**SMT pick-and-place machine for LED boards**

**Who needs it**
- Makers of LED strips, tubes and light panels. They place the same few parts thousands of times, and general-purpose mounters are too slow or too dear for that.

**Work**
- 120,000 parts an hour on full-width panels
- Boards 150 to 1,200 mm long, 100 to 300 mm wide and 1 to 4 mm thick
- Panels carry identical strips side by side, 15 to 17 mm apart; all parts lie the same way round
- Parts up to 10 mm tall and 0.5 g
- Placing axes repeat within ±0.05 mm

**Fits into**
- A production line with boards travelling 900 ± 20 mm above the floor; the neighbour's last belt pulley has its axis up to 12 mm from our end face
- 5 mm is free of parts along each long board edge
- Customers' slim tape feeders: they straddle a 12 mm thick upright foot and locate with two 4 mm pins of their own, 40 mm apart
- 220 V single phase, 5 kW; shop air at 0.5 MPa

**Limits**
- Length in the line: 3.0 m at most
- Mass: 1.5 t at most, for ordinary factory floors

**Safety**
- Opening any cover that needs neither tool nor key stops the machine
- The board openings must stay free for boards, and be safe for fingers and arms to ISO 13854, 13855 and 13857

**Volume and cost**
- 200 machines a year
- Factory cost of 20,000 euros at most
- Processes and suppliers are open

---

**One row at a time**

120,000 parts an hour is 33 a second, so I have to place in groups. The panels help: strips lie side by side and every part has the same orientation. A row of nozzles can pick a row of parts and set it down at once, without rotating. Seventeen strips of 17 mm take 289 mm, and a 300 mm board has 290 mm between its reserved edges. So a head gets 17 nozzles.

One such head would need a round trip of 17 × 3,600 / 120,000 = 0.51 s, which the travel below rules out. One head of 34 nozzles at 15 mm would be 495 mm wide, wider than the board. I take two heads of 17 on one beam, with a feeder bay on each side of the board. While one head picks, the other places. Each then has 1.02 s.

The board could stand still under a moving beam. With feeders at mid-length, the last row is 600 mm away: 0.4 s each way at 2 m/s and 20 m/s². With four lift strokes of about 0.06 s (20 mm at up to 0.5 m/s) that row needs 1.04 s, and the beam would carry the picking head away from its feeders. So the beam is fixed, the board steps lengthwise on a table, and picking and placing share one line. The price is length: rails of 1,436, a stroke of 1,200, two gaps of 30 and two 2 mm end sheets make 2,700 mm.

**Driving the heads**

A head travels up to 465 mm from feeders to board: at 17 mm pitch the feeder row is centred some 450 mm out, and as only one rail moves, a 300 mm board lies 15 mm off centre. The part sets the acceleration. A 1 mm nozzle bore at 0.7 bar holds with 0.07 × 0.785 = 0.055 N; at an assumed friction of 0.3, about 0.015 N resists sliding. A 0.5 g part at 20 m/s² needs 0.01 N.

Each trip takes 0.465/2 + 2/20 = 0.33 s. Two trips and four lift strokes take 0.91 s, which leaves 0.11 s for suction and settling. A screw of 20 mm lead would give 1 m/s at 3,000 rpm, and the trips alone would take 1.03 s. I choose 40 mm.

A head with its screw and rotor acts like 21 kg (42 J at 2 m/s), so it needs 420 N while accelerating and 263 N rms over the cycle. A 750 W servo gives 2.39 × 2π × 0.9 / 0.04 = 338 N continuously and 1,004 N at peak.

Linear motors would do this too, but the cost aim favours ball screws. Each head has its own 690 mm screw, driven from its own pillar. It whirls at about 6,900 rpm; a screw along the whole 1,400 mm of rail would whirl near 1,700, below running speed. The heads move in step with their centres some 500 apart at the closest, and their bumpers meet at 426. Two 30 J dampers at each end of a screw cover the 42 J.

The table uses the same servo, motor housing, bearings and end block, so one milled set serves three axes. Its 25 mm screw spans 1,320 and whirls at about 2,400 rpm. I stop at 1,920, which gives 800 mm/s at 25 lead. The continuous 541 N can step the table's effective 81 kg by 150 mm while the heads travel.

**The nozzle bank**

Each nozzle slides in a ball spline with 3 mm of give under a 1.5 N spring. Its 14 mm wide holder slides on two 10 mm rods and is locked by a set screw, so the strip pitch is set by hand. The holders are milled 6061, reamed as one batch. The rods sit in two cheeks, dowelled to the slide through a hole and a slot, so that any cheek fits any slide.

A 200 W servo with a brake lifts the bank on a 12 × 10 screw. Tips can rise to 950 and the board's top face is at 923. A carried 10 mm part passes over a placed one with 7 mm to spare. Each nozzle has its own valve and filter on a drilled manifold. Servo leads, air and vacuum hoses run through a drag chain above the beam that loops into the pillar.

**Holding a long, thin board**

Two 3 mm belts carry the board at 915. Clamp bars then press it up against stainless lips, so its top face is at 923 whatever its thickness. A row pushes down with 17 × 1.5 = 26 N. Four folded steel blades carry the board along its length, lifted with 180 N. Their full stroke ends at 923, level with the board's top face, and would bow the board up. So the stroke is set to the board's thickness on the guided cylinders, whose adjusters the model leaves out. Lips and clamp bars end 5 mm from the rail's face. The board has 0.5 mm of play at each side, so lips that reached 5.5 mm would cover 0.5 mm too much of one that lies against a rail. To leave room for the bars, the belts run only 0.2 mm from the rails. A stepper moves the right rail for other widths.

At the stroke's end, the belt pulley's axis is 58 mm inside the end face. With the neighbour's 12 that makes 70, less than half of a 150 mm board, so the board bridges the gap.

**A stiff frame under 1.5 t**

A granite bed 200 thick, in place of the 20 mm steel plate, would add about 565 kg and bring the machine to 1,865 kg. I weld the base from 80 × 5 square tube, stress relieve it, and only then mill the pads, joint faces and shelf legs in one clamping.

The beam is 200 × 150 × 10 hollow section on two 150 × 8 columns. Both heads accelerate the same way, so each column takes 420 N. As a cantilever up to the screws, 435 tall, it gives 420 × 435³ / (3 × 210,000 × 15.3 million) = 0.004 mm. The 20 mm plate under it, with a tube below the column's outer edge only, gives too; how much has to be worked out.

Moving plates are milled 6061. Metal covers are 1.5 and 2 mm sheet, cut, folded or rolled and welded: at 200 a year, press tools or moulds would not pay back within the cost aim.

**The open board mouths**

The table can push with 1,606 N, and an arm fits through a 78 mm high mouth. Distance alone would need 850 mm at each end, and 4.3 m of machine. I fit a light curtain inside each mouth instead, and leave 30 mm between rail ends and end sheet, where ISO 13854 asks 25 for a finger. A board passes only while the table stands, so nothing has to mute the curtain.

**Building and servicing it**

The table goes onto the milled base first. Then come columns and beam, whose dowel holes are reamed once the beam is square to the table. Feeder bays go in next, then the heads with their drag chains; their nozzle banks are built on a bench. Electrics follow, and the covers close it up.

Drives sit behind a keyed hatch in each pillar. One side panel of each conveyor housing unscrews for the computer or the pump. The hood opens 95 degrees on gas springs.

**Check against the brief**

- Output: missed at 15 and 16 mm pitch, where a full-width panel holds 19 or 18 strips and 17 nozzles need two passes a row: about 67,000 an hour at 15 and 64,000 at 16. Each head needs 19 nozzles and feeder seats, unless the buyer confirms 17 strips at most. At 17 mm: to be tested. The motion fits, with 0.11 s left per round trip, board changes not counted. Running a 1,200 mm board in and out at about 0.6 m/s adds 4 s, and the empty table's return 1.5 s. Spread over the round trips, that uses up the 0.11 s on a board of 100 rows, so one with 100 or fewer misses the rate. It needs faster board changes, unless the buyer counts the rate without them; with more rows, suction and settling get what is left.
- Boards: met, with the blades' stroke set to the board's thickness; the rails take widths of 80 to 330, 1,200 of length equals the stroke, and the 8 mm between belt and lip takes 4 mm of thickness.
- Strip pitch: met, 14 to 20 mm.
- Part height: met, 7 mm spare. Part mass: to be tested, as it rests on the assumed friction.
- Repeatability: to be tested.
- Line height: met, 915; the neighbours have to be levelled to it. Neighbour's pulley: met, 70 against 75.
- Free edges: met; a board that lies against one rail has 5 mm under that rail's lip, and its other edge has 4 mm under its own. The clamp bars press from below at 3.5 to 5 mm from the rail's face.
- Feeders: the interface is met, with 12 mm seats and two 4 mm holes 40 apart. At 15 mm pitch only 3 mm is left between seats for the sides of two feeders, so that fit is to be tested.
- Supply: rated loads add up to 2,650 W of servos, 550 pump, 720 at 24 V and 250 computer, 4.2 kW before losses; total draw to be tested. The regulator is set for 0.5 MPa.
- Length: met, about 2,705 over the screw heads. Mass: met, 1,300 kg.
- Covers: met; hood and all three lids have safety switches.
- Board mouths: ISO 13854 is met for fingers only, with 30 mm in normal travel; it asks 100 for a hand and 120 for an arm, which depend on the curtain. A runaway that crushes the dampers leaves 15 and 13.5. ISO 13855 is missed near the stroke's ends. Stopping takes 0.008 + 0.015 + 0.04 = 0.063 s, which asks for 126 mm; the rails end 24 mm behind the light field, so the last 102 mm of stroke at each end falls short. There the 30 mm gap has to protect the finger. The 850 mm of ISO 13857 is missed too; the curtain has to make up for it. As it can't do that for a hand near the stroke's ends, each mouth must get an interlocked shutter before release; it opens only once the table's torque is off, and the table may move only once both are shut. Their closing force has to be worked out, and so has their room: the curtain takes 12 mm behind the end sheet, where a runaway leaves 13.5. They will lengthen each board change.
- Cost: not costed; parts and labour have to be priced against the 20,000 euros before release. Shared screw drives, bought guides and untooled sheet serve it.

Weak spots I accept: nozzle pitch and feeder seats are set by hand, and support blades must be moved or taken out before the rails go narrower. One I don't accept yet: below the hood's lip at about 1,130 the front is open from pillar to pillar, with the nozzle line some 185 mm behind it. The gap reaches down to 995 over the conveyor housing, to 920 over the feeder seats, and to the shelf at 820 beside them and in empty lanes. All of it needs guarding before release, with feeders in or out. How low a guard can reach over the customers' feeders, and what closes an empty lane, has to be worked out. The model has none of the changes due before release yet: its heads have 17 nozzles, its mouths have no shutters and its front has no guard.

design.py (build123d, millimetres) builds the pieces and their assembly, and ends with product, the parts list, where each made piece names the folder of its shop programs. Part 1 of 6:

FILE: design.py
"""Twin-head LED pick-and-place machine: a fixed gantry across a long board table.

x runs along the beam, y along the conveyor, z up. The front of the lower body is y = 0.
"""
import functools
import itertools
import math
from collections import defaultdict, namedtuple
from contextlib import contextmanager

from build123d import *


LEFT, RIGHT = -1, 1
SIDES = {LEFT: "left", RIGHT: "right"}
BOTH = (-1, 1)


def grid(us, vs):
    return [(u, v) for u in us for v in vs]


def row(count, pitch, middle=0):
    return [middle + (k - (count - 1) / 2) * pitch for k in range(count)]


# ---- Body and pillars
SHEET, THIN_SHEET, SEAM = 2, 1.5, 0.5
BEND_R = 2 * SHEET  # outside
EDGE_BREAK = 0.3  # covers and other thin sheet have every cut edge brushed to this radius before bending and coating; drawn square
BODY_X, BODY_DEPTH, ROOF_Z, SKIRT_Z, PILLAR_X = 950, 660, 1500, 135, 720
PILLAR_MID = (PILLAR_X + BODY_X) / 2
ARC_R, ARC_Y, ARC_Z = 520, 415, 1050  # the round front of pillars and hood; angles on it rise from the level
CREASE_ANGLE, CROWN_ANGLE, CROWN_R, REAR_R = -18, 58, 6, 40
KNEE_Z, KNEE_R = 715, 200
LAND_Y = 190  # where hood and pillar doors end on top
DOOR_SCREWS = grid(row(2, 150), [175])
LOCK_ANGLE, STOP_ANGLE, POCKET_ANGLES, POCKET_W, POCKET_FLOOR = -6.5, 48, (12.5, 35), 72, 498
BUTTONS, BUTTON_HOLE, LOCK_HOLE, LOCK_FLATS = row(3, 45), 22.5, 19.5, 16
KEY_NOTCH = (3.2, 12.9)  # IEC 60947-5-1, in a 22.5 hole: its width, and its end from the centre
POWER_BUTTON = (PILLAR_MID, 287)
WALL_WINDOW = [(55, 925, 10), (150, 925, 10), (150, 985, 10), (470, 985, 20), (470, 1445, 20), (215, 1445, 40), (55, 1250, 40)]
HATCH_Y, HATCH_Z, HATCH_HINGES, HATCH_LOCK = (85, 600), (190, 545), (260, 475), (125, 420)
KEEPER = (90, 20, 10)
ROOF_SCREWS, BACK_TOP_SCREWS = grid((260, 570), [1482]), grid((60, 300, 420, 660), [1440])
BACK_SEAM, BACK_Z = 360, (667.5, 1455)
BACK_LEDGE, BACK_LEDGE_T, BACK_SCREWS = (24, 700), 4, row(2, 630, 1040)
TOWER, ISOLATOR, MAINS_GLAND = (820, 420), (860, 540), (860, 415)  # isolator and gland
LEAD_HOLE = (20, 1070)
HATCH_OPENS, LOCK_REACH = 185, 12.5  # a lock's cam lies this far behind the panel's face
CLINCH_HOLE, CLINCH_NUT = 5.4, (7.9, 2, 0.9)  # M4: body, its height, and the shank's length

# ---- Hood
HOOD_X, HOOD_ANGLE, HOOD_OPENS = 717, 11, 95
HINGE_Y, HINGE_RISE, HINGES, HINGE_HOLES = 192, 6, row(3, 650), grid(row(2, 30), [17])
WINDOW_X, WINDOW_ANGLES, PANE_T, PANE_ANGLES = (27, 640), (17.5, 55), 5, (16, 56.5)
WINDOW_MID, STRIP_ANGLES, STRIP_SCREWS = sum(WINDOW_X) / 2, (15, 57.5), row(3, 250)
WINDOW_BAR, STRIP_TOE, STRIP_T, TAPE_W = (12, 6), 16, 3, 6
RIB_X, RIB_T, RIB_DEPTH = 709, 6, 30
HANDLE, HANDLE_ANGLE, HANDLE_POSTS, HANDLE_RISE = (630, 38, 12), 12.5, row(2, 420), 33
STRUT_X, STRUT_FOOT, STRUT_ANGLE, STRUT_R = 695, (-45, 1130), 48.5, 496
HOOD_REST_ANGLE, SWITCH_ANGLE, SWITCH_GAP, SWITCH_WAY = 17, 25, 2, (60, 10)  # the way: how far behind the switch, and how wide
WALL_PLATE, WALL_PLATE_T = [(-65, 1108, 5), (-20, 1108, 5), (8, 1240, 5), (8, 1268, 5), (-28, 1268, 5), (-65, 1190, 5)], 6

# ---- Conveyor housings; the rear one is the front one turned about the nozzle line
NOZZLE_Y = 90
ARM_X, ARM_END, NOSE_Y, CHIN_Z, CHIN_R = 300, -1147, -1260, 624, 40
LEAN, LEAN_Z, SHOULDER_Z, TOP_Z, TOP_R = 7.5, 650, 920, 995, 40
FRONT, REAR = 0, 2 * NOZZLE_Y - BODY_DEPTH  # where each housing meets the body
MOUTH, MOUTH_Z, NOSE_SCREWS = (488, 78), 930, grid(row(4, 154), [983])
FINGER_GAP = 30  # from a nose to the rails at the stroke's end; ISO 13854 asks 25
CURTAIN, CURTAIN_X, CURTAIN_Z, CURTAIN_FIELD = (16, 12), 246, (810, 965), 100  # a light curtain's two bars, inside each nose
CURTAIN_STUDS, CURTAIN_PLUG, WELD_STUD = grid([0], (820, 850)), (9, 20), (20, 5.5, 0.8)  # ISO 13918 PT M4: length, flange, its height
ARM_SCREWS = {FRONT: (-1050, -560, -80), REAR: (-1050, -580)}
VENT, VENT_PITCH, VENT_ROWS = (80, 6), 90, row(6, 32, 368)
VENT_FIELDS = {FRONT: [(-860, 1), (-306, -1)], REAR: [(-860, 1)]}  # middle, and the way the rows are staggered
INLET, INLET_SIZE, INLET_DEPTH, INLET_SCREWS = (-111, 312), (132, 102), 35, grid(row(2, 108), [-32])
LID, LID_T, LID_HANDLE, GRIP_SPAN = (380, 585), 5, -262, 96
LIDS = {FRONT: (-932, -322), REAR: (-932,)}
LID_SWITCH, LID_MAGNET, SWITCH_PAD_T, LID_SWITCH_SCREWS = (88, 25, 13), (112, 34, 13), 4, grid(row(2, 72), [0])
LID_SWITCH_Y, LID_MAGNET_Y = -LID[1] / 2 - 14, LID_HANDLE - 9  # from the lid's middle; 6 of air between them
TOP_END = {FRONT: 20, REAR: REAR}
SERVICE_SIDE, SKIRT_GUIDE = {FRONT: LEFT, REAR: RIGHT}, (30, 500)  # this panel unscrews for the computer or the pump

# ---- Welded base frame
TUBE, TUBE_WALL, TUBE_R = 80, 5, 8
TUBE_Z = (177, 605)
LONG_X, LONG_HALF = ARM_X - SHEET - TUBE / 2, NOZZLE_Y - ARM_END - SHEET
WING_Y, WING_X = (SHEET + TUBE / 2, BODY_DEPTH - SHEET - TUBE / 2), 741
CROSS_Y = (NOZZLE_Y - LONG_HALF + TUBE / 2, -530, *WING_Y, NOZZLE_Y + LONG_HALF - TUBE / 2)
POST_LENGTH, CROSS_LENGTH, END_LENGTH = TUBE_Z[1] - TUBE_Z[0] - TUBE, 2 * LONG_X - TUBE, WING_Y[1] - WING_Y[0] - TUBE
PLATE_T, BED_X = 20, 285
BED_Z = TUBE_Z[1] + TUBE / 2 + PLATE_T
PANEL_SCREWS, PANEL_LIP_Y, PILLAR_SCREW_X = row(2, 340, (ARM_X + PILLAR_X) / 2), 14, 730
BED_WAYS, WING_WAY, WAY_D = [(192, -120), *grid(row(2, 160), [1180])], (400, 500), 44
LID_WAYS = {FRONT: (-192, -120), REAR: (-192, 760)}
FOOT_BLOCK, FOOT_THREAD = (78, 35), 24
PAN_T, PAN_X, PAN_Z = 5, 290, TUBE_Z[0] + TUBE / 2
PANS = {FRONT: (-1060, -575), REAR: (665, 1240)}

# ---- Gantry
BEAM, BEAM_WALL, BEAM_FACE, BEAM_Z = (1640, 150, 200), 10, 226, 1100
BEAM_Y, BEAM_TOP = BEAM_FACE + BEAM[1] / 2, BEAM_Z + BEAM[2] / 2
COLUMN, COLUMN_WALL, COLUMN_X = 150, 8, 630
COLUMN_PLATE, COLUMN_BOLTS, COLUMN_DOWELS, DOWEL_D = (COLUMN, 250), grid(row(2, 120), row(2, 200)), grid([0], row(2, 200)), 10
FACED_T = PLATE_T - 1  # a joint plate, once its face is milled
COLUMN_LENGTH = BEAM_TOP - BEAM[2] - BED_Z - 4 * FACED_T

# ---- Screw axes of heads and table, from the motor housing's face: x to the motor, z off the mounting face
PAD, PAD_SHOULDER, AXIS_PAD, SCREW_H, CARRY_H = (30, 40), 3, (90, 4), 43, 70
HOUSING, HOUSING_BOLTS, HOUSING_DOWELS, HOUSING_DAMPERS = (94, 86), grid((22, 68), row(2, 68)), grid([45], row(2, 68)), grid(row(2, 66), [SCREW_H])
NIP, RETAINER_SCREWS, COUPLING_AT = 0.5, grid(row(2, 18), row(2, 42, SCREW_H)), 36  # the nip: how far the bearing pair stands out of its seat
END_BLOCK, END_BOLTS, END_DOWELS, END_DAMPERS = (25, 90, 63), grid((-18, -5), row(2, 74)), grid([-11.5], row(2, 40)), grid(row(2, 58), [SCREW_H])
AXIS_DOWEL = (6, 20)
BRACKET, BRACKET_SCREWS = (40, 82, 54), grid((8, 32), row(2, 68))
BUFFER, STRIKER = (16, 15), (10, 92, 44)
# A head at full speed carries 42 J with its screw and rotor, the table 26 J; each end of each screw has two dampers of 30 J.
# Past the limit sensor a head's drive has 34 to brake in, the dampers' stroke included, and the table's 15.
DAMPER = (28, 26)
# Profile rails: width, height, hole pitch, screw, block length, block width, height over all, block holes
GUIDE_20, GUIDE_15 = (20, 17.5, 60, 5, 78, 44, 30, (36, 32)), (15, 10, 40, 3, 42, 32, 16, (20, 25))
# Ball nuts: screw, body, flange, across the flats, flange thickness, length, bolt circle, bolt
NUT_20, NUT_25, NUT_12 = (20, 39, 62, 41, 10, 48, 50, 5), (25, 47, 74, 49, 10, 48, 60, 5), (12, 24, 40, 30, 8, 30, 32, 4)
# Motors: flange, length, pilot, hole square, screw, shaft, shaft length
SERVO_750, SERVO_200 = (80, 97, 70, 63.6, 5, 19, 35), (60, 112, 50, 49.5, 4, 14, 30)
NEMA_23, NEMA_17 = (56, 56, 38.1, 47.1, 4, 8, 21), (42, 48, 22, 31, 3, 5, 24)
BEARING_PAIR, BEARING_6002, BEARING_608 = (15, 35, 22), (15, 32, 9), (8, 22, 7)
BUSHING_D, BUSHING_GRIP, GRIP = 28, 0.03, 0.02  # LM16UU; what a pressed ring's seat is bored under size
PULLEY_D, PULLEY_W, BELT_T = 27.9, 16, 1.5  # 30 teeth of 3M pitch
FLAT = 0.5  # on a shaft, under its pulley's set screw
HEAD_HOUSING, HEAD_SPAN, HEAD_LEAD, HEAD_NUT, HEAD_TRAVEL = 715, 690, 40, 94, (-20, 512)
BEAM_RAIL, BEAM_RAILS, HEAD_BLOCKS = 1400, row(2, 140, BEAM_Z), row(2, 200)
HEAD_AT = {LEFT: -505, RIGHT: 437}
HEAD_RPM, TABLE_RPM = 3000, 1920  # the table's long screw is kept under its whirling speed
HEAD_SENSORS = [(-633, -1), (-57, -1), (-126, 1)]  # both limits, just beyond the travel, and home: place along the screw, and its side
TABLE_HOUSING, TABLE_SPAN, TABLE_LEAD, TABLE_NUT, TABLE_TRAVEL = 1200, 1320, 25, 420, 1200
BED_RAIL, BED_RAILS, TABLE_BLOCKS = 2100, row(2, 300), row(2, 800)
TABLE_AT = NOZZLE_Y - TABLE_TRAVEL / 2
TABLE_SENSORS = [(-1284, -1), (-36, 1), (-1230, 1)]
SENSOR, SENSOR_OFF = (30, 14, 12), 24

# ---- Heads, with x from the head's middle
CARRIAGE_T, SLIDE_T = 12, 10
CARRIAGE_BACK = BEAM_FACE - CARRY_H
CARRIAGE_FACE = CARRIAGE_BACK - CARRIAGE_T
SLIDE_FACE = CARRIAGE_FACE - GUIDE_15[6] - SLIDE_T
CARRIAGE_X, CARRIAGE_Z = 165, (995, 1194, 1299)
LIFT_RAIL, LIFT_RAILS, LIFT_RAIL_Z, LIFT_BLOCKS = 190, row(2, 296), 1095, (1050, 1145)
LIFT_Y, LIFT_MOTOR_Y, LIFT_LEAD, LIFT_RANGE, LIFT_SCREW_END = SLIDE_FACE + SLIDE_T / 2, 190.5, 10, (-25, 5), 1145
LIFT_PLATE_X, LIFT_PLATE_Y, LIFT_PLATE_Z, LIFT_PLATE_STEP = 38, (108, 226), 1317, 8
LIFT_PLATE_SCREWS, LIFT_NUT_SCREWS, LIFT_NUT_H = grid(row(2, 52), [CARRIAGE_BACK - CARRIAGE_T / 2]), grid(row(2, 48), [LIFT_Y]), 20
LIFT_SENSOR = (-42, 1195)  # it sees the slide only with the nozzles up, in the top 7 of the stroke
LIFT_BUFFERS, LIFT_RETAINER_SCREWS = [*grid(row(2, 44), [1151]), *grid(row(2, 58), [1219])], grid(row(2, 34), [LIFT_Y])
LIFT_TAKE_UP, LIFT_SLOT = 2, 5  # the servo shifts so far each way, in slots so wide, to tension its belt
BUMPER, BUMPER_Y, BUMPER_SCREWS, BUMPER_DAMPER = (35, 80), (130, CARRIAGE_BACK), grid([CARRIAGE_BACK - CARRIAGE_T / 2], row(2, 13)), (142, 25)
CLASH_SENSOR = (20, CARRIAGE_BACK - 7)  # on the left bumper; it trips 44 before the dampers of the two heads touch
SLIDE_X, SLIDE_Z = 176, (975, 1185)
CHEEK_T, CHEEK_Y, CHEEK_Z, CHEEK_SCREWS = 12, 68, (975, 1145), grid([LIFT_Y], (995, 1125))
CHEEK_DOWEL, CHEEK_DOWELS = (4, 20), grid([LIFT_Y], (1010, 1110))
CHEEK_SLOT = (CHEEK_DOWEL[0] + 0.04, 6)  # for the upper dowel, with its length toward the lower one
ROD_D, ROD_SEAT, RODS = 10, 3, grid([107], (1020, 1075))
GUARD_Z, GUARD_SCREWS = (963, 975, 1008), grid(row(2, 2 * SLIDE_X + CHEEK_T), [995])
NOZZLES, NOZZLE_PITCH, NOZZLE_SHIFT, NOZZLE_GIVE = 17, 15, 33, 3
HOLDER_W, HOLDER_Y, HOLDER_Z = 14, (82, 98, 116), (1002, 1010, 1064, 1090)
SPINDLE_D, SPLINE_D, CHUCK_D, CHUCK_Z, TIP_Z, FITTING_H = 5, 10, 8, (980, 1016), 945, 32
NOZZLE_TUBE = 135  # free length of every nozzle's tube; with the lift down it spans up to 118, and 126 at the widest pitch
SPLINE_SCREW, SPRING_D, SPRING_WIRE = [(0, sum(HOLDER_Z[2:]) / 2)], 6.5, 0.5
VALVE_PITCH, MANIFOLD_X, MANIFOLD_Y, MANIFOLD_Z, GALLERY_Z, BLOW_Z = 12, 114, (84, 108), (1222, 1270), 1241, 1254
VALVE_Y, VALVE_H, FILTER_H, VALVE_BORE, BLOW_VALVE = sum(MANIFOLD_Y) / 2, 35, 22, (6, 39), (12, 28)
MANIFOLD_SCREWS, VACUUM_PORTS, BLOW_PORTS = grid(row(2, 216), [1264]), grid(row(2, 156), [GALLERY_Z]), grid(row(2, 108), [BLOW_Z])
GAUGE, GAUGE_AT = (27, 19), VACUUM_PORTS[0]
BOARD_T, VALVE_BOARD, VALVE_BOARD_Y, VALVE_BOARD_Z = 2, (212, 80), 78, 1298
BOARD_LOW_SCREWS, BOARD_TOP_SCREWS, BOARD_END_SCREWS, BOARD_BAR_T = grid(row(2, 132), [1264]), grid(row(2, 60), [1311]), grid(row(2, 180), [1311]), 5
VALVE_PLUG_Z, BUS_PLUG, BLOW_PLUG_X = 1332, (66, 1316), 46
COVER_X, COVER_Y, COVER_Z, COVER_SCREWS = 120, 68, (1200, 1347), grid([CARRIAGE_BACK - CARRIAGE_T / 2], (1215, 1285))
CAMERA_OFF, CAMERA_Z, CAMERA_SCREWS = 20, 1116, row(2, 20, NOZZLE_Y)
# Drag chains: width, height, radius as laid, link pitch, number of links, bend of a link at its stop
HEAD_CHAIN, TABLE_CHAIN = (60, 25, 96, 50, 16, 35), (27, 20, 85, 40, 23, 32)
CHAIN_Y, CHAIN_ANCHOR, CHAIN_TAIL = 310, 480, 4  # the tail: the links that hang on the moving bracket
CHAIN_TAB, CHAIN_NECK, CHAIN_WALL, CHAIN_PIN, CHAIN_LAP = 24, 20, 3, 8, 4  # the neck runs from a bracket's tab to its pin
CHAIN_TOP, MAST_T = BEAM_TOP + 2 * HEAD_CHAIN[2], 4
MAST_SCREWS = grid(row(2, 30), [LIFT_PLATE_Z - LIFT_PLATE_STEP / 2])

# ---- Table and conveyor, with y from the table's middle
TABLE_X, TABLE_HALF, TABLE_T = 233, 480, 12
TABLE_Z = BED_Z + CARRY_H + TABLE_T
BELT_Z, BOARD_WIDTHS, BOARD_LENGTH = 915, (80, 330), 1200
RAIL_X, RAIL_T, RAIL_Z = BOARD_WIDTHS[1] / 2 + 0.5, 12, (833, 923)
RAIL_HALF = TABLE_AT - (NOSE_Y + SHEET) - FINGER_GAP
BOARD_LEAD_IN = (3, 6, 12)  # IPC-SMEMA-9851, at both ends of both rails: deep, long, and high
BELT_W, BELT_OFF, LEDGE_T, CLAMP_OFF, LIP_REACH = 3, 0.2, 3, 3.5, 5  # from the rail's face: all within 5 of the board's edge
BELT_PULLEY_D, BELT_PULLEY_Y = 28, RAIL_HALF - 26
BELT_AXIS_Z = BELT_Z - 1 - BELT_PULLEY_D / 2
RAIL_STRIP, LIP_SCREWS, LEDGE_SCREWS = 2 * (BELT_PULLEY_Y - 27), grid(row(7, 210), [RAIL_Z[1] - 9]), grid(row(6, 250), [BELT_Z - 6])
POSTS, POST_W, POST_T, POST_TOP, SLIDER_T = row(2, 660), 60, 16, 880, 37
POST_SCREWS, RAIL_SCREWS = row(2, 40), grid(row(2, 36), [860])
WIDTH_Z, WIDTH_ROD_Z, WIDTH_ROD_D, WIDTH_LEAD = 782, 818, 16, 4
WIDTH_X = (-RAIL_X - RAIL_T, TABLE_X - POST_T)  # between the posts
WIDTH_MOTOR_Y, WIDTH_MOTOR_SCREWS, WIDTH_PULLEYS = POSTS[0] + 90, grid([-168], row(2, 76)), (-196, -214)
WIDTH_TAKE_UP, WIDTH_SENSORS = 3, [(200, "-x"), (-65, "+x")]  # home at the widest and limit at the narrowest, under the front slider
TIE_BELT, TIE_BRACKET_T, TIE_SCREWS = 1422, 3, grid([-190], row(2, 36))
TIE_RISE = round(math.sqrt(((TIE_BELT - 90) / 2 - POSTS[1]) ** 2 - POSTS[1] ** 2))  # the idler lifts the belt's upper run; 90 of it lies on the pulleys
COLLAR = (WIDTH_ROD_D + 0.04, 28, 12)
CLAMPS, CLAMP_HALF, CLAMP_RISE, CYLINDER_STROKE, STOP_Y = row(2, 860), 580, 9, 10, BOARD_LENGTH / 2 + 5
CYLINDER_FORCE = 90  # bore 16 at 0.5 MPa, less its return spring
CYLINDER, CYLINDER_ROD, CYLINDER_SCREWS, ROD_TOP = (32, 32, 38), 17, grid(row(2, 22), [852]), 876
BOARD_SENSORS, SENSOR_STANDOFF = grid((-660, 560, 660), [860]), 30  # entry, at the stop, exit; they look up past belt, clamp bar and lip
SUPPORTS, SUPPORT_BAR, SUPPORT_HOLES = row(2, 784), (250, 30, 10), row(15, 16, -4)
LIFTER, LIFTER_PLATE, LIFTER_SCREWS, SUPPORT_SCREWS = (64, 33, 43), (48, 56), grid(row(2, 28), row(2, 22)), [(-12, -9), (12, 9)]
SUPPORT_Z = TABLE_Z + LIFTER_PLATE[1] + SUPPORT_BAR[2]
BLADES, BLADE_Z, BLADE_FOOT, BLADE_SCREW = row(4, 64), (866, RAIL_Z[1] - CYLINDER_STROKE), (22, 30), 12
TABLE_CHAIN_X, CHAIN_PLATE_SCREWS, CHAIN_PLATE_T = 253, grid([210], (-46, -8)), 3
TABLE_UNITS = {"Table junction box": (60, -60), "Air valve block": (60, 70)}

# ---- Feeder bays, with x from the bay's middle
BAY_X, BAY_HALF, LEG_X, LEG_T = 505, 207, 197, 12
SHELF_Y, SHELF_Z, BACK_T, BACK_TOP = (-150, 130), (805, 820), 12, 918
SHELF_SCREWS, BACK_PLATE_SCREWS = (-80, 50), row(3, 145)
SEAT_X, SEAT_T, SEAT_TOP, SEAT_SCREW_Z, SEAT_PLUG_Z, SEAT_PINS = 442, 12, 920, 846, 885, (868, 908)
SEAT_SLOT, SLOT_Z, CONTACT_SCREWS, CONTACT_PLUG_X = (-199, 145), (850, SEAT_PLUG_Z + 6), grid((-150, 100), [903]), 198
SEAT_HOOK, SEAT_PLAY = 8, 0.2  # the hook is so thick, and reaches so far down behind the slot's edge
WASTE_Y, WASTE_Z, WASTE_SCREWS = (-10, 172), 758, [(40, 725), (115, 690)]
# Spent tape leaves a feeder at 923, runs over the seat and under the guide's lip, down behind the shelf, and out over the chute
TAPE_LIP, CHUTE_FOOT, CHUTE_HEAD = (108, 938), (24, BED_Z + 6), (WASTE_Y[1], 745)
CHUTE_JOINT = tuple((a + b) / 2 for a, b in zip(CHUTE_FOOT, CHUTE_HEAD))
TROUGH_X, TROUGH_Y, TROUGH_Z, TROUGH_EAR = (320, 700), -36, 585, (17, 30)
TROUGH_SCREWS = row(2, 402, sum(TROUGH_X) / 2)
UP_CAMERA_Z = 776

# ---- Monitor arm, from its pivot
PIVOT, PIVOT_D, PIVOT_TURN, PIVOT_SWING, PIVOT_Z = (992, -55), 20, -45, 105, (994, 1094)
PIVOT_BLOCK, PIVOT_SCREWS, PIVOT_STOP_R = (72, 60), grid(row(2, 40, PIVOT[1]), (1028, 1080)), 30
BULKHEAD_T, BULKHEAD_Y, BULKHEAD_Z = 5, (-91, -20), (1015, 1105)
ARM_T, ARM_HALF, THRUST_T = 12, 22, 2.5
CAP_T, PIVOT_FLATS, DISC_SPRING = 4, (16, 6.5), (20.4, 40, 1, 1.5)  # DIN 2093 C 40, 2.3 high when free: bore, outside, thickness, height as fitted
PIVOT_END = PIVOT_Z[0] - THRUST_T - CAP_T - DISC_SPRING[3]
TRAY_X, TRAY_Y, TRAY_Z = (15, 470), (-225, -10), PIVOT_Z[1] + THRUST_T + ARM_T
MONITOR, MONITOR_AT, MONITOR_BACK = (470, 300), (270, 1335), 25
STAND, VESA = 40, grid(row(2, 100), row(2, 100))

# ---- Electrics
GEAR_T, GEAR_Y, GEAR_Z, GEAR_SCREWS = 4, (40, 620), (150, 640), grid(row(2, 400, BODY_DEPTH / 2), TUBE_Z)
GEAR_X, LOW_ROW, HIGH_ROW, TRUNK_Y, TRUNK_Z, TRUNK_D = WING_X + GEAR_T, 305, 500, 535, 411, 76
FLOOR_X, FLOOR_VENTS = (WING_X + 1, BODY_X - SHEET), grid(row(2, VENT_PITCH), row(18, 32))
GEAR_VENTS = grid(row(4, VENT_PITCH, 280), row(3, 12, TRUNK_Z))  # the fans draw the drives' air through these
DECK_Z, DECK_WAY, DECK_HOLE, DECK_SLIT, DECK_LANES = BED_Z + 1, (905, 450), (26, 210), (11, 196), 24
UNITS = {  # width, height, depth
    "Servo drive 750 W": (70, 150, 170), "Servo drive 200 W": (45, 150, 130), "Power supply": (85, 150, 128),
    "Stepper drive": (34, 100, 76), "Safety relay": (45, 100, 114), "Contactor": (45, 100, 86), "Breaker": (36, 100, 76),
    "Line filter": (70, 100, 76), "Terminal strip": (90, 100, 76), "Table junction box": (120, 70, 45), "Air valve block": (70, 70, 45),
    "Drive breakers": (54, 100, 76), "Curtain relay": (45, 100, 114), "Computer": (250, 280, 150),
}
GEAR = {
    LEFT: {"head": ("Servo drive 750 W", 140, LOW_ROW), "lift": ("Servo drive 200 W", 225, LOW_ROW), "supply": ("Power supply", 315, LOW_ROW),
           "left belt": ("Stepper drive", 140, HIGH_ROW), "right belt": ("Stepper drive", 210, HIGH_ROW), "width": ("Stepper drive", 280, HIGH_ROW),
           "terminals": ("Terminal strip", 400, HIGH_ROW), "branches": ("Drive breakers", 88, HIGH_ROW), "curtains": ("Curtain relay", 326, HIGH_ROW)},
    RIGHT: {"head": ("Servo drive 750 W", 140, LOW_ROW), "lift": ("Servo drive 200 W", 225, LOW_ROW), "table": ("Servo drive 750 W", 315, LOW_ROW),
            "relay": ("Safety relay", 88, HIGH_ROW), "contactor": ("Contactor", 142, HIGH_ROW), "branches": ("Drive breakers", 200, HIGH_ROW),
            "terminals": ("Terminal strip", 285, HIGH_ROW), "breaker": ("Breaker", 365, HIGH_ROW), "filter": ("Line filter", 445, HIGH_ROW)},
}
MOTION_BOARD, MOTION_AT, MOTION_RISE, MOTION_SCREWS = (120, 90), (440, 320), 10, grid(row(2, 110), row(2, 80))
MOTION_PLUGS, MOTION_PLUG_Y = row(5, 19), 37
EARTH_BOSS, LUG, GEAR_EARTH, SIDE_EARTH, HATCH_EARTH = (10, 12), (0.8, 10, 12), (540, 300), (635, 367), (555, 367)
PAN_EARTH, END_EARTH, PANEL_EARTH, ROOF_EARTH, HOOD_EARTH = (-170, -1020), (-180, 480), (-800, 500), (590, 260), (590, 172)
HOOD_LOOP = (88, 40)  # the hood's earth lead hangs so deep under its lugs, on this radius; it bends on 25 with the hood open
SUPPLY_EARTH, AIR_OUTLETS = (905, 450), row(3, 16)
COMPUTER_AT, PUMP_AT, PUMP_SCREWS = (0, -830), (0, 950), grid(row(2, 150), row(2, 180))
FANS, FAN_X, FAN_Z, FAN_T, FAN_HOLES, FAN_FOOT = {FRONT: -860, REAR: 1040}, 232, 350, 4, grid(row(2, 105), row(2, 105)), grid([203], row(2, 90))


# =====================================================================================================================
# Features. Each works on the part that is being built. A face is named by its outward normal and its level, and spots
# on it by the other two coordinates in their natural order.
ADD, CUT, KEEP = Mode.ADD, Mode.SUBTRACT, Mode.INTERSECT
WAYS = {"+x": (1, 0, 0), "-x": (-1, 0, 0), "+y": (0, 1, 0), "-y": (0, -1, 0), "+z": (0, 0, 1), "-z": (0, 0, -1)}
PITCH = {3: 0.5, 4: 0.7, 5: 0.8, 6: 1, 8: 1.25, 10: 1.5, 12: 1.75, 15: 1, 19: 1, 20: 1.5, 22: 1, 24: 3}
CLEAR = {3: 3.4, 4: 4.5, 5: 5.5, 6: 6.6, 8: 9, 12: 13.5}
SUNK_HEAD = 2.24  # ISO 10642, in diameters
MIDDLE, LEAD_IN, DRILL_ANGLE, TAP_ROOM = [(0, 0)], 0.5, 140, 2.5  # a blind thread is drilled 2.5 pitches deeper
Hole = namedtuple("Hole", "at d depth kind")  # plain, pointed, countersunk, seat, blind seat, tapped or blind tapped
threads_cut, holes_cut = [], []


def piece(build):
    """Builds each shape once, and keeps the lists of its holes and threads with it."""
    @functools.wraps(build)
    @functools.cache
    def once(*sizes):
        threads_cut.clear()
        holes_cut.clear()
        shape = build(*sizes)
        shape.threads, shape.holes = list(threads_cut), list(holes_cut)
        return shape
    return once


def sin(angle):
    return math.sin(math.radians(angle))


def cos(angle):
    return math.cos(math.radians(angle))


def way(sign, axis):
    return "+-"[sign < 0] + axis


def about(middle, size):
    return middle - size / 2, middle + size / 2


def sided(side, *values):
    return [side * v for v in values]


def shifted(spots, *moves):
    return [(u + du, v + dv) for du, dv in moves for u, v in spots]


def place(x=0, y=0, z=0, ex="+x", ez="+z"):
    return Location(Plane((x, y, z), x_dir=WAYS[ex], z_dir=WAYS[ez]))


def on(face, level, spots=MIDDLE, base=Location()):
    """Places on a face, each with its z along the face's normal."""
    where = {"x": lambda u, v: (level, u, v), "y": lambda u, v: (u, level, v), "z": lambda u, v: (u, v, level)}[face[1]]
    return [base * place(*where(*spot), "+y" if face[1] == "x" else "+x", face) for spot in spots]


def on_arc(angle, radius=ARC_R):
    return ARC_Y - radius * cos(angle), ARC_Z + radius * sin(angle)


def arc_place(x, angle, radius=ARC_R):
    """A place on the round front: z points out of it, y up along it."""
    return Pos(x, *on_arc(angle, radius)) * Rot(90 - angle, 0, 0)


def arc_corner(low, high, radius=ARC_R):
    """The corner that, rounded, is the front arc between two angles."""
    return *on_arc((low + high) / 2, radius / cos((high - low) / 2)), radius


def sag(half_width):
    """How far a flat thing stands off the hollow side of the round front."""
    return half_width ** 2 / (2 * (ARC_R - SHEET))


def rect(u, v, r=0):
    return [(u[0], v[0], r), (u[1], v[0], r), (u[1], v[1], r), (u[0], v[1], r)]


def oblong(size, middle=(0, 0), r=0):
    return rect(about(middle[0], size[0]), about(middle[1], size[1]), r)


def trace(corners):
    """Lines and arcs round corners (u, v) or (u, v, radius)."""
    points, ends = [Vector(c[0], c[1]) for c in corners], []
    for k, corner in enumerate(corners):
        here, r = points[k], corner[2] if len(corner) > 2 else 0
        back, ahead = (points[k - 1] - here).normalized(), (points[(k + 1) % len(points)] - here).normalized()
        half = math.acos(max(-1, min(1, back.dot(ahead)))) / 2
        reach = r / math.tan(half)
        ends.append((here + back * reach, here + ahead * reach))
        if r:
            ThreePointArc(ends[k][0], here + (back + ahead).normalized() * (r / math.sin(half) - r), ends[k][1])
    for (_, start), (end, _) in zip(ends, ends[1:] + ends[:1]):
        if (end - start).length > 1e-5:
            Line(start, end)


def sketch(plane, *outlines):
    with BuildSketch(plane) as drawn:
        for corners in outlines:
            with BuildLine():
                trace(corners)
            make_face()
    return drawn.sketch


def prism(axis, span, *outlines, mode=ADD):
    low, high = sorted(span)
    plane = {"x": Plane.YZ.offset(low), "y": Plane.XZ.offset(-high), "z": Plane.XY.offset(low)}[axis]
    extrude(sketch(plane, *outlines), amount=high - low, dir=plane.z_dir, mode=mode)


def block(x, y, z, mode=ADD):
    with Locations((sum(x) / 2, sum(y) / 2, sum(z) / 2)):
        Box(abs(x[1] - x[0]), abs(y[1] - y[0]), abs(z[1] - z[0]), mode=mode)


def barrel(axis, span, d, spots=MIDDLE, mode=ADD):
    with Locations(*on("+" + axis, sum(span) / 2, spots)):
        Cylinder(d / 2, abs(span[1] - span[0]), mode=mode)


def turned(*corners, axis="z", mode=ADD):
    """A body of revolution through corners (radius, place along the axis)."""
    plane = Plane.XZ if axis == "z" else Plane((0, 0, 0), x_dir=(0, 1, 0), z_dir=(0, 0, -1))
    revolve(sketch(plane, corners), Axis.Z if axis == "z" else Axis.X, mode=mode)


def beside(path, t):
    """The other face of a sheet, t to the left of its path."""
    points = [Vector(c[0], c[1]) for c in path]
    runs = [(b - a).normalized() for a, b in zip(points, points[1:])]
    other = []
    for corner, here, before, after in zip(path, points, runs[:1] + runs, runs + runs[-1:]):
        shift = Vector(0, 0, t).cross(before + after) / (1 + before.dot(after))
        r = corner[2] - t * math.copysign(1, before.cross(after).Z) if len(corner) > 2 else 0
        other.append(((here + shift).X, (here + shift).Y, r))
    return other


def fold(axis, span, path, t=SHEET):
    """Bent sheet: path is one of its faces, with that face's radius at each bend; the metal lies to the left."""
    prism(axis, span, [*path, *reversed(beside(path, t))])


def drill_point(d):
    return d / 2 / math.tan(math.radians(DRILL_ANGLE / 2))


def core(size):
    return round(size - PITCH[size], 1)


def bore_out(spots, *steps, point=False, mouth=0):
    """Cuts a stepped hole of (diameter, depth) at each place."""
    outline, top = [(0, 0), (steps[0][0] / 2 + mouth, 0)] if mouth else [(0, 0)], mouth
    for d, depth in steps:
        outline += [(d / 2, -top), (d / 2, -depth)]
        top = depth
    with BuildPart(mode=Mode.PRIVATE) as tool:
        turned(*outline, (0, -top - point * drill_point(steps[-1][0])))
    with Locations(*spots):
        add(tool.part, mode=CUT)


def holes(spots, d, depth, point=False):
    bore_out(spots, (d, depth), point=point)
    holes_cut.extend(Hole(at, d, depth, "pointed" if point else "plain") for at in spots)


def counterbored(spots, size, depth, sunk):
    holes(spots, CLEAR[size], depth)
    holes(spots, {3: 6.5, 4: 8, 5: 9.5}[size], sunk)


def countersunk(spots, size, depth):
    bore_out(spots, (CLEAR[size], depth), mouth=(SUNK_HEAD * size - CLEAR[size]) / 2)
    holes_cut.extend(Hole(at, size, depth, "countersunk") for at in spots)


def seats(spots, d, depth, blind=False):
    """Bores that fit, each with its lead-in; a blind one ends in the drill's point."""
    bore_out(spots, (d, depth), point=blind, mouth=LEAD_IN)
    holes_cut.extend(Hole(at, d, depth, "blind seat" if blind else "seat") for at in spots)


def flatted_hole(at, d, flats, depth):
    """A double-D hole, which keeps what sits in it from turning."""
    with BuildPart(mode=Mode.PRIVATE) as tool:
        barrel("z", (-depth, 0), d)
        block(about(0, flats), about(0, d), (-depth, 0), KEEP)
    with Locations(at):
        add(tool.part, mode=CUT)


def thread(spots, size, length, male, pitch=None):
    for at in spots:
        ends = [[round(v, 3) for v in (at * Pos(0, 0, z)).position] for z in (0, -length)]
        threads_cut.append({"male": male, "d": size, "pitch": pitch or PITCH[size], "from": ends[0], "to": ends[1]})


def tapped(spots, size, depth, blind=False, pitch=None):
    bore_out(spots, (size, depth), *[(core(size), depth + TAP_ROOM * PITCH[size])] * blind, point=blind)
    holes_cut.extend(Hole(at, size, depth, "blind tapped" if blind else "tapped") for at in spots)
    thread(spots, size, depth, False, pitch)


def studs(spots, size, length, pitch=None):
    """Male threads that point against the z of their places."""
    with Locations(*spots):
        Cylinder(size / 2, length, align=(Align.CENTER, Align.CENTER, Align.MAX))
    thread(spots, size, length, True, pitch)


def hexagon(across, span, mode=ADD):
    prism("z", span, [(across / 2 / cos(30) * cos(a), across / 2 / cos(30) * sin(a)) for a in range(0, 360, 60)], mode=mode)


def box_section(axis, span, size, wall, r):
    prism(axis, span, oblong(size, r=r))
    prism(axis, span, oblong((size[0] - 2 * wall, size[1] - 2 * wall), r=r - wall), mode=CUT)


def arc_window(x, angles, r):
    """An opening in the round front, with its edges square to the sheet."""
    middle, half = sum(angles) / 2, math.tan(math.radians((angles[1] - angles[0]) / 2))
    loft([sketch(Plane(arc_place(0, middle, reach)), rect(x, (-half * reach, half * reach), r)) for reach in (ARC_R - 50, ARC_R + 10)], ruled=True, mode=CUT)


def polar(r, angle):
    return r * cos(angle), r * sin(angle)


def square(size, middle=(0, 0)):
    return grid(row(2, size, middle[0]), row(2, size, middle[1]))


def rail_holes(guide, length, middle=0):
    return row(int((length - 20) // guide[2]) + 1, guide[2], middle)


def nut_holes(nut):
    return grid(row(2, nut[6] * cos(30)), row(2, nut[6] * sin(30)))


def unit_holes(name):
    return grid([0], row(2, UNITS[name][1] + 14))


def chain_screw(chain):
    return (4, 8) if chain == HEAD_CHAIN else (3, 6)


def chain_holes(chain):
    return grid([-CHAIN_TAB / 2], row(2, chain[0] / 2))


def arm_x(z):
    """Half the conveyor housing's width at a height where it leans."""
    return ARM_X - (z - LEAN_Z) * math.tan(math.radians(LEAN))


def crown():
    """The round front's run-out onto the flat top."""
    y, z = on_arc(CROWN_ANGLE)
    return y + (ROOF_Z - z) * math.tan(math.radians(CROWN_ANGLE)), ROOF_Z, CROWN_R


HEAD_AXIS = {side: place(side * HEAD_HOUSING, BEAM_FACE, BEAM_Z, way(side, "x"), "-y") for side in BOTH}
TABLE_AXIS = place(0, TABLE_HOUSING, BED_Z, "+y")
ARMS = {FRONT: Location(), REAR: place(0, 2 * NOZZLE_Y, 0, "-x")}


def sensor_spots(sensors):
    return [(u, side * SENSOR_OFF) for u, side in sensors]


def axis_dowels(span):
    return HOUSING_DOWELS + shifted(END_DOWELS, (-span, 0))


def axis_holes(base, span, sensors, depth):
    """The threads and dowel holes that a screw axis needs in the face that it stands on."""
    tapped(on("+z", 0, HOUSING_BOLTS, base), 8, depth)
    tapped(on("+z", 0, shifted(END_BOLTS, (-span, 0)), base), 6, depth)
    seats(on("+z", 0, axis_dowels(span), base), AXIS_DOWEL[0], depth)
    tapped(on("+z", 0, sensor_spots(sensors), base), 3, *((depth,) if depth < 12 else (9, True)))


# =====================================================================================================================
# Base frame and gantry: steel, welded and stress relieved at 600 C. All pads, joint plates and shelf legs of a weldment are then
@piece
def make_tube(length, screws=()):
    with BuildPart() as tube:
        box_section("x", about(0, length), (TUBE, TUBE), TUBE_WALL, TUBE_R)
        if screws:
            tapped(on("-y", -TUBE / 2, grid(screws, [0])), 5, TUBE_WALL)
    return tube.part


def make_long_tube():
    return make_tube(2 * LONG_HALF, (*(y - NOZZLE_Y for y in ARM_SCREWS[FRONT]), *(NOZZLE_Y - y for y in ARM_SCREWS[REAR])))


def make_cross_tube():
    return make_tube(CROSS_LENGTH)


def make_frame_post():
    return make_tube(POST_LENGTH)


def make_wing_tube():
    inner = ARM_X - SHEET
    return make_tube(WING_X - inner, tuple(x - (WING_X + inner) / 2 for x in (*PANEL_SCREWS, *TROUGH_SCREWS, PILLAR_SCREW_X)))


def make_end_tube():
    return make_tube(END_LENGTH, tuple(sorted({y - BODY_DEPTH / 2 for y, _ in GEAR_SCREWS})))


@piece
def make_foot_block():
    with BuildPart() as foot:
        prism("z", (-FOOT_BLOCK[1], 0), oblong((FOOT_BLOCK[0],) * 2))
        tapped(on("+z", 0), FOOT_THREAD, FOOT_BLOCK[1])
    return foot.part


@piece
def make_bed():
    with BuildPart() as bed:
        prism("z", (BED_Z - PLATE_T, BED_Z), oblong((2 * BED_X, 2 * LONG_HALF - 10), (0, NOZZLE_Y), 5))
        holes(on("+z", BED_Z, [*BED_WAYS, *LID_WAYS.values()]), WAY_D, PLATE_T)
        axis_holes(TABLE_AXIS, TABLE_SPAN, TABLE_SENSORS, PLATE_T)
        tapped(on("+z", BED_Z, chain_holes(TABLE_CHAIN), place(TABLE_CHAIN_X, NOZZLE_Y, 0, "+y")), 3, 9, True)
    return bed.part


@piece
def make_wing_plate():
    """Turned over, it serves the other side."""
    with BuildPart() as wing:
        top = PLATE_T / 2
        prism("z", (-top, top), rect((BED_X, WING_X), (5, BODY_DEPTH - 5), 3))
        holes(on("+z", top, [WING_WAY]), WAY_D, PLATE_T)
        tapped(on("+z", top, grid(PANEL_SCREWS, (PANEL_LIP_Y, BODY_DEPTH - PANEL_LIP_Y))), 5, PLATE_T)
    return wing.part


@piece
def make_rail_pad(length):
    """An HGR20 rail is pushed against its shoulder and screwed down."""
    with BuildPart() as pad:
        block(about(0, length), about(0, PAD[0]), (0, PAD[1] + PAD_SHOULDER))
        block(about(0, length), (-PAD[0] / 2, GUIDE_20[0] / 2), (PAD[1], PAD[1] + PAD_SHOULDER), CUT)
        tapped(on("+z", PAD[1], grid(rail_holes(GUIDE_20, length), [0])), 5, 13, True)
    return pad.part


@piece
def make_axis_pad(housing):
    """The milled seat of a motor housing or of an end block."""
    width, thick = AXIS_PAD
    span, bolts, size, dowels = ((0, HOUSING[0]), HOUSING_BOLTS, 8, HOUSING_DOWELS) if housing else ((1 - END_BLOCK[0], 1), END_BOLTS, 6, END_DOWELS)
    with BuildPart() as pad:
        block(span, about(0, width), (0, thick))
        holes(on("+z", thick, bolts), CLEAR[size], thick)
        seats(on("+z", thick, dowels), AXIS_DOWEL[0], thick)
    return pad.part


@piece
def make_floor_pan(arm):
    with BuildPart() as pan:
        prism("z", (0, PAN_T), rect((-PAN_X, PAN_X), PANS[arm], 5))
        tapped(on("+z", PAN_T, shifted(FAN_FOOT, (0, FANS[arm]))), 4, PAN_T)
        if arm == FRONT:
            tapped(on("+z", PAN_T, shifted(unit_holes("Computer"), COMPUTER_AT)), 4, PAN_T)
        else:
            tapped(on("+z", PAN_T, shifted(PUMP_SCREWS, PUMP_AT)), 5, PAN_T)
    return pan.part


@piece
def make_column():
    with BuildPart() as column:
        box_section("z", (0, COLUMN_LENGTH), (COLUMN, COLUMN), COLUMN_WALL, 12)
    return column.part


@piece
def make_column_plate(threaded):
    """z = 0 is welded on; the other face is milled."""
    face = functools.partial(on, "+z", FACED_T)
    with BuildPart() as plate:
        prism("z", (0, FACED_T), oblong(COLUMN_PLATE, r=8))
        holes(face(), 40, FACED_T)  # vents the weldment
        seats(face(COLUMN_DOWELS), DOWEL_D, FACED_T)
        if threaded:
            tapped(face(COLUMN_BOLTS), 12, FACED_T)
        else:
            holes(face(COLUMN_BOLTS), CLEAR[12], FACED_T)
    return plate.part


@piece
def make_beam():
    with BuildPart() as beam:
        home = Pos(0, -BEAM_Y, -BEAM_Z)
        box_section("x", about(0, BEAM[0]), BEAM[1:], BEAM_WALL, 15)
        for side in BOTH:
            axis_holes(home * HEAD_AXIS[side], HEAD_SPAN, HEAD_SENSORS, BEAM_WALL)
            tapped(on("+z", 0, chain_holes(HEAD_CHAIN), home * place(side * CHAIN_ANCHOR, CHAIN_Y, BEAM_TOP, way(side, "x"))), 4, BEAM_WALL)
    return beam.part


@piece
def make_beam_cap():
    with BuildPart() as cap:
        prism("x", (0, BEAM_WALL), oblong((BEAM[1] - 10, BEAM[2] - 10), r=10))
        holes(on("+x", BEAM_WALL), 40, BEAM_WALL)
    return cap.part


# =====================================================================================================================
# Screw axes: heads and table share these pieces
@piece
def make_motor_housing():
    """Carries the locating bearings and the servo in one line."""
    (length, size), foot = HOUSING, AXIS_PAD[1]
    axis = [(0, SCREW_H)]
    with BuildPart() as housing:
        prism("z", (foot, size), rect((NIP, length), about(0, size), 3))
        prism("z", (SCREW_H - 24, size), rect((28, length - 12), about(0, 50), 10.5), mode=CUT)
        seats(on("+x", length, axis), SERVO_750[2], 4)
        holes(on("+x", length, axis), 44, 23)
        seats(on("-x", NIP, axis), BEARING_PAIR[1], BEARING_PAIR[2] - NIP)
        holes(on("-x", NIP, axis), 30, 39 - NIP)
        tapped(on("+x", length, square(SERVO_750[3], axis[0])), 5, 12, True)
        tapped(on("-x", NIP, RETAINER_SCREWS), 4, 10, True)
        tapped(on("-x", NIP, HOUSING_DAMPERS), 6, 10, True)
        holes(on("+z", size, HOUSING_BOLTS), CLEAR[8], size - foot)
        seats(on("-z", foot, HOUSING_DOWELS), AXIS_DOWEL[0], 9, True)
    return housing.part


@piece
def make_bearing_retainer():
    """It stands clear of the housing by the nip, so that its screws clamp the outer rings against their shoulder."""
    with BuildPart() as retainer:
        prism("x", (-4, 0), oblong((38, 53), (0, SCREW_H), 6))
        holes(on("+x", 0, [(0, SCREW_H)]), 30, 4)
        holes(on("+x", 0, RETAINER_SCREWS), CLEAR[4], 4)
    return retainer.part


@piece
def make_end_block():
    """The screw's far bearing; x = 0 is the screw's shoulder. Two dowels and four screws take the dampers' blow."""
    (thick, width, height), foot = END_BLOCK, AXIS_PAD[1]
    with BuildPart() as support:
        prism("x", (1 - thick, 1), [(-width / 2, foot), (width / 2, foot), (width / 2, height, 2), (-width / 2, height, 2)])
        seats(on("+x", 1, [(0, SCREW_H)]), BEARING_6002[1] - GRIP, BEARING_6002[2] + 2)
        holes(on("+x", 1, [(0, SCREW_H)]), 24, thick)
        tapped(on("+x", 1, END_DAMPERS), 6, 10, True)
        holes(on("+z", height, END_BOLTS), CLEAR[6], height - foot)
        seats(on("-z", foot, END_DOWELS), AXIS_DOWEL[0], 9, True)
    return support.part


@piece
def make_nut_bracket(nut):
    length, width, height = BRACKET
    with BuildPart() as bracket:
        prism("x", (0, length), rect(about(0, width), (CARRY_H - height, CARRY_H), 2))
        seats(on("+x", length, [(0, SCREW_H)]), nut[1], length)
        tapped(on("+x", length, shifted(nut_holes(nut), (0, SCREW_H))), nut[7], 12, True)
        tapped(on("+z", CARRY_H, BRACKET_SCREWS), 6, 14, True)
    return bracket.part


@piece
def make_striker(nut):
    """Lies on the ball nut's flange, under its screws, and meets the motor housing's dampers.."""
    thick, *size = STRIKER
    with BuildPart() as striker:
        prism("z", (0, thick), oblong(size, r=5))
        holes(on("+z", thick), nut[0] + 3, thick)
        holes(on("+z", thick, nut_holes(nut)), CLEAR[nut[7]], thick)
    return striker.part

# =====================================================================================================================
# Heads
def carriage_block_holes():
    return shifted(grid(row(2, GUIDE_20[7][0]), row(2, GUIDE_20[7][1])), *grid(HEAD_BLOCKS, BEAM_RAILS))


def slide_block_holes():
    return shifted(grid(row(2, GUIDE_15[7][1]), row(2, GUIDE_15[7][0])), *grid(LIFT_RAILS, LIFT_BLOCKS))


def carriage_nut_holes(side):
    return [(side * (HEAD_NUT + u), BEAM_Z + v) for u, v in BRACKET_SCREWS]


def lift_motor_screws():
    return square(SERVO_200[3], (0, LIFT_MOTOR_Y))


@piece
def make_carriage():
    bottom, shoulder, top = CARRIAGE_Z
    neck = COVER_X - THIN_SHEET
    half = [(CARRIAGE_X, bottom, 5), (CARRIAGE_X, shoulder, 5), (neck, shoulder, 5.5), (neck, top, 2)]
    face = functools.partial(on, "-y", CARRIAGE_FACE)
    with BuildPart() as carriage:
        prism("y", (CARRIAGE_FACE, CARRIAGE_BACK), half + [(-x, z, r) for x, z, r in reversed(half)])
        prism("y", (CARRIAGE_FACE, CARRIAGE_BACK), oblong((110, 110), (0, 1075), 15), mode=CUT)
        holes(face(carriage_block_holes()), CLEAR[5], CARRIAGE_T)
        holes(face(carriage_nut_holes(LEFT) + carriage_nut_holes(RIGHT)), CLEAR[6], CARRIAGE_T)
        holes(face(VACUUM_PORTS), 16, CARRIAGE_T)
        holes(face(BLOW_PORTS), 10, CARRIAGE_T)
        tapped(face([*grid(LIFT_RAILS, rail_holes(GUIDE_15, LIFT_RAIL, LIFT_RAIL_Z)), LIFT_SENSOR]), 3, CARRIAGE_T)
        tapped(face(MANIFOLD_SCREWS), 4, CARRIAGE_T)
        tapped(face(LIFT_BUFFERS), 5, CARRIAGE_T)
        tapped(on("+z", top, LIFT_PLATE_SCREWS), 5, 14, True)
        for side in BOTH:
            tapped(on(way(side, "x"), side * neck, COVER_SCREWS), 4, 9, True)
            tapped(on(way(side, "x"), side * CARRIAGE_X, shifted(BUMPER_SCREWS, (0, BEAM_Z))), 5, 10, True)
    return carriage.part


@piece
def make_bumper():
    """On a carriage's inner edge. Its damper meets the other head's bumper while cheek and camera are still 15 apart.."""
    length, height = BUMPER
    with BuildPart() as bumper:
        prism("x", (0, length), rect(BUMPER_Y, about(0, height), 2))
        counterbored(on("+x", length, BUMPER_SCREWS), 5, length, 9)
        tapped(on("+x", length, [BUMPER_DAMPER]), 6, 10, True)
        tapped(on("+z", height / 2, [CLASH_SENSOR]), 3, 9, True)
    return bumper.part


@piece
def make_slide():
    back = SLIDE_FACE + SLIDE_T
    with BuildPart() as slide:
        prism("y", (SLIDE_FACE, back), rect((-SLIDE_X, SLIDE_X), SLIDE_Z, 2))
        prism("y", (SLIDE_FACE, back), oblong((30, 110), (0, SLIDE_Z[1]), 8), mode=CUT)  # room for the lift screw
        counterbored(on("-y", SLIDE_FACE, slide_block_holes()), 3, SLIDE_T, 3.5)
        tapped(on("+z", SLIDE_Z[1], LIFT_NUT_SCREWS), 4, 12, True)
        for side in BOTH:
            tapped(on(way(side, "x"), side * SLIDE_X, CHEEK_SCREWS), 4, 10, True)
            seats(on(way(side, "x"), side * SLIDE_X, CHEEK_DOWELS), CHEEK_DOWEL[0], 10, True)
    return slide.part


@piece
def make_lift_nut_block():
    with BuildPart() as holder:
        prism("z", (0, LIFT_NUT_H), oblong((62, 32), (0, LIFT_Y), 3))
        seats(on("+z", LIFT_NUT_H, [(0, LIFT_Y)]), NUT_12[1], LIFT_NUT_H)
        tapped(on("+z", LIFT_NUT_H, shifted(nut_holes(NUT_12), (0, LIFT_Y))), 4, 10, True)
        holes(on("+z", LIFT_NUT_H, LIFT_NUT_SCREWS), CLEAR[4], LIFT_NUT_H)
    return holder.part


@piece
def make_lift_plate():
    """Lies on the carriage's top edge and carries the lift screw's bearings and the lift servo.."""
    under, step = CARRIAGE_Z[2], LIFT_PLATE_Z - LIFT_PLATE_STEP
    top = functools.partial(on, "+z", LIFT_PLATE_Z)
    with BuildPart() as plate:
        prism("z", (under, LIFT_PLATE_Z), rect((-LIFT_PLATE_X, LIFT_PLATE_X), LIFT_PLATE_Y, 3))
        block((-LIFT_PLATE_X, LIFT_PLATE_X), (CARRIAGE_BACK + 2, LIFT_PLATE_Y[1]), (under, step), CUT)
        seats(top([(0, LIFT_Y)]), BEARING_608[1] - GRIP, 2 * BEARING_608[2])
        holes(top([(0, LIFT_Y)]), 18, LIFT_PLATE_Z - under)
        holes(on("-z", step, [(0, LIFT_MOTOR_Y)]), SERVO_200[2] + 2 * LIFT_TAKE_UP, LIFT_PLATE_STEP)
        prism("z", (step, LIFT_PLATE_Z), *(oblong((LIFT_SLOT, LIFT_SLOT + 2 * LIFT_TAKE_UP), spot, LIFT_SLOT / 2) for spot in lift_motor_screws()), mode=CUT)
        holes(top(LIFT_PLATE_SCREWS), CLEAR[5], LIFT_PLATE_Z - under)
        tapped(top(LIFT_RETAINER_SCREWS), 3, 9, True)
        tapped(on("-y", LIFT_PLATE_Y[0], BOARD_TOP_SCREWS), 3, 10, True)
        tapped(on("+y", LIFT_PLATE_Y[1], MAST_SCREWS), 4, 8, True)
    return plate.part


@piece
def make_lift_retainer():
    """Holds the outer rings of the lift screw's bearings down on their shoulder.."""
    with BuildPart() as retainer:
        prism("z", (0, SHEET), oblong((44, 26), (0, LIFT_Y), 5))
        holes(on("+z", SHEET, [(0, LIFT_Y)]), 18.5, SHEET)
        holes(on("+z", SHEET, LIFT_RETAINER_SCREWS), CLEAR[3], SHEET)
    return retainer.part


@piece
def make_cheek():
    """Dowelled to the slide: the reamed hole places it and the slot sets it upright, so that any cheek fits any slide.
    The rods sit in its seats, which both faces have so that it serves either end."""
    face = functools.partial(on, "+x", CHEEK_T / 2)
    with BuildPart() as cheek:
        prism("x", about(0, CHEEK_T), rect((CHEEK_Y, SLIDE_FACE + SLIDE_T), CHEEK_Z, 3))
        prism("x", about(0, CHEEK_T), oblong(CHEEK_SLOT, CHEEK_DOWELS[1], CHEEK_SLOT[0] / 2), mode=CUT)
        chamfer([edge for flank in cheek.faces().filter_by(Plane.YZ) for edge in flank.inner_wires()[0].edges()], LEAD_IN)
        holes(face(RODS), CLEAR[5], CHEEK_T)
        for side in BOTH:
            seats(on(way(side, "x"), side * CHEEK_T / 2, RODS), ROD_D, ROD_SEAT)
        seats(face(CHEEK_DOWELS[:1]), CHEEK_DOWEL[0], CHEEK_T)
        holes(face(CHEEK_SCREWS), CLEAR[4], CHEEK_T)
        holes(face(grid(CAMERA_SCREWS, [CAMERA_Z])), CLEAR[3], CHEEK_T)
        tapped(on("-y", CHEEK_Y, [(0, GUARD_SCREWS[0][1])]), 4, 10, True)
    return cheek.part


@piece
def make_rod(d, length, size):
    with BuildPart() as rod:
        barrel("x", about(0, length), d)
        for side in BOTH:
            tapped(on(way(side, "x"), side * length / 2), size, 15, True)
    return rod.part


def make_holder_rod():
    return make_rod(ROD_D - 0.04, 2 * (SLIDE_X + ROD_SEAT), 5)


@piece
def make_nozzle_guard():
    bottom, bar, top = GUARD_Z
    half = [(SLIDE_X + CHEEK_T, bottom, 3), (SLIDE_X + CHEEK_T, top, 3), (SLIDE_X - 3, top, 3), (SLIDE_X - 3, bar, 3)]
    with BuildPart() as guard:
        prism("y", (CHEEK_Y - SHEET, CHEEK_Y), half + [(-x, z, r) for x, z, r in reversed(half)])
        holes(on("+y", CHEEK_Y, GUARD_SCREWS), CLEAR[4], SHEET)
    return guard.part


@piece
def make_nozzle_holder():
    """Slides on the two rods to set the pitch, and is locked by a set screw; another holds the spline nut."""
    (front, web, back), (bottom, low, high, top) = HOLDER_Y, HOLDER_Z
    with BuildPart() as holder:
        prism("x", about(0, HOLDER_W), [(front, bottom), (back, bottom), (back, top), (front, top), (front, high), (web, high, 3.5), (web, low, 3.5), (front, low)])
        seats(on("+x", HOLDER_W / 2, RODS), ROD_D, HOLDER_W)
        seats(on("+z", top, [(0, NOZZLE_Y)]), SPLINE_D, top - high)
        seats(on("+z", low, [(0, NOZZLE_Y)]), CHUCK_D, low - bottom)
        tapped(on("+z", top, [(0, RODS[1][0])]), 4, top - RODS[1][1])
        tapped(on("-y", front, SPLINE_SCREW), 3, NOZZLE_Y - SPLINE_D / 2 + 1 - front)
    return holder.part


@piece
def make_nozzle_chuck():
    """Joins nozzle and spindle, seats the spring, and stops against the holder after the nozzle's give."""
    length, collar, stem = CHUCK_Z[1] - CHUCK_Z[0], HOLDER_Z[0] - NOZZLE_GIVE - CHUCK_Z[0], (CHUCK_D - 0.06) / 2
    with BuildPart() as chuck:
        turned((0, 0), (5.5, 0), (5.5, collar), (stem, collar), (stem, length - 0.3), (stem - 0.3, length), (0, length))
        holes(on("+z", length), 3.3, length)
        tapped(on("+z", length), 4, 9)
        tapped(on("-z", 0), 5, 8)
        holes(on("-z", 0), 4.2, 10, point=True)
    return chuck.part


@piece
def make_nozzle_spring():
    with BuildPart() as spring:
        turned(*rect((SPRING_D / 2 - SPRING_WIRE, SPRING_D / 2), (0, HOLDER_Z[2] - CHUCK_Z[1])))
    return spring.part


@piece
def make_manifold():
    """Each valve crosses the blow-off gallery and the vacuum gallery in a reamed bore, which its O-rings part into three rooms.."""
    (front, back), (bottom, top) = MANIFOLD_Y, MANIFOLD_Z
    valves, galleries = grid(row(NOZZLES, VALVE_PITCH), [VALVE_Y]), grid([VALVE_Y], (GALLERY_Z, BLOW_Z))
    with BuildPart() as manifold:
        block((-MANIFOLD_X, MANIFOLD_X), MANIFOLD_Y, MANIFOLD_Z)
        for side in BOTH:
            holes(on(way(side, "x"), side * MANIFOLD_X, galleries), core(10), MANIFOLD_X + 3)
            tapped(on(way(side, "x"), side * MANIFOLD_X, galleries), 10, 9)
        seats(on("+z", top, valves), *VALVE_BORE, True)
        holes(on("+z", top, valves), core(8), 8.5, point=True)
        tapped(on("+z", top, valves), 8, 6.5)
        for ports, size, threaded, reach in ((on("-z", bottom, valves), 5, 7, top - VALVE_BORE[1] + 1 - bottom), (on("+y", back, VACUUM_PORTS), 10, 7.5, back - VALVE_Y - 1),
                                             (on("+y", back, BLOW_PORTS) + on("-y", front, [GAUGE_AT]), 5, 7, back - VALVE_Y - 1)):
            holes(ports, core(size), reach)
            tapped(ports, size, threaded)
        holes(on("-y", front, MANIFOLD_SCREWS), CLEAR[4], back - front)
        tapped(on("-y", front, BOARD_LOW_SCREWS), 3, 6, True)
    return manifold.part
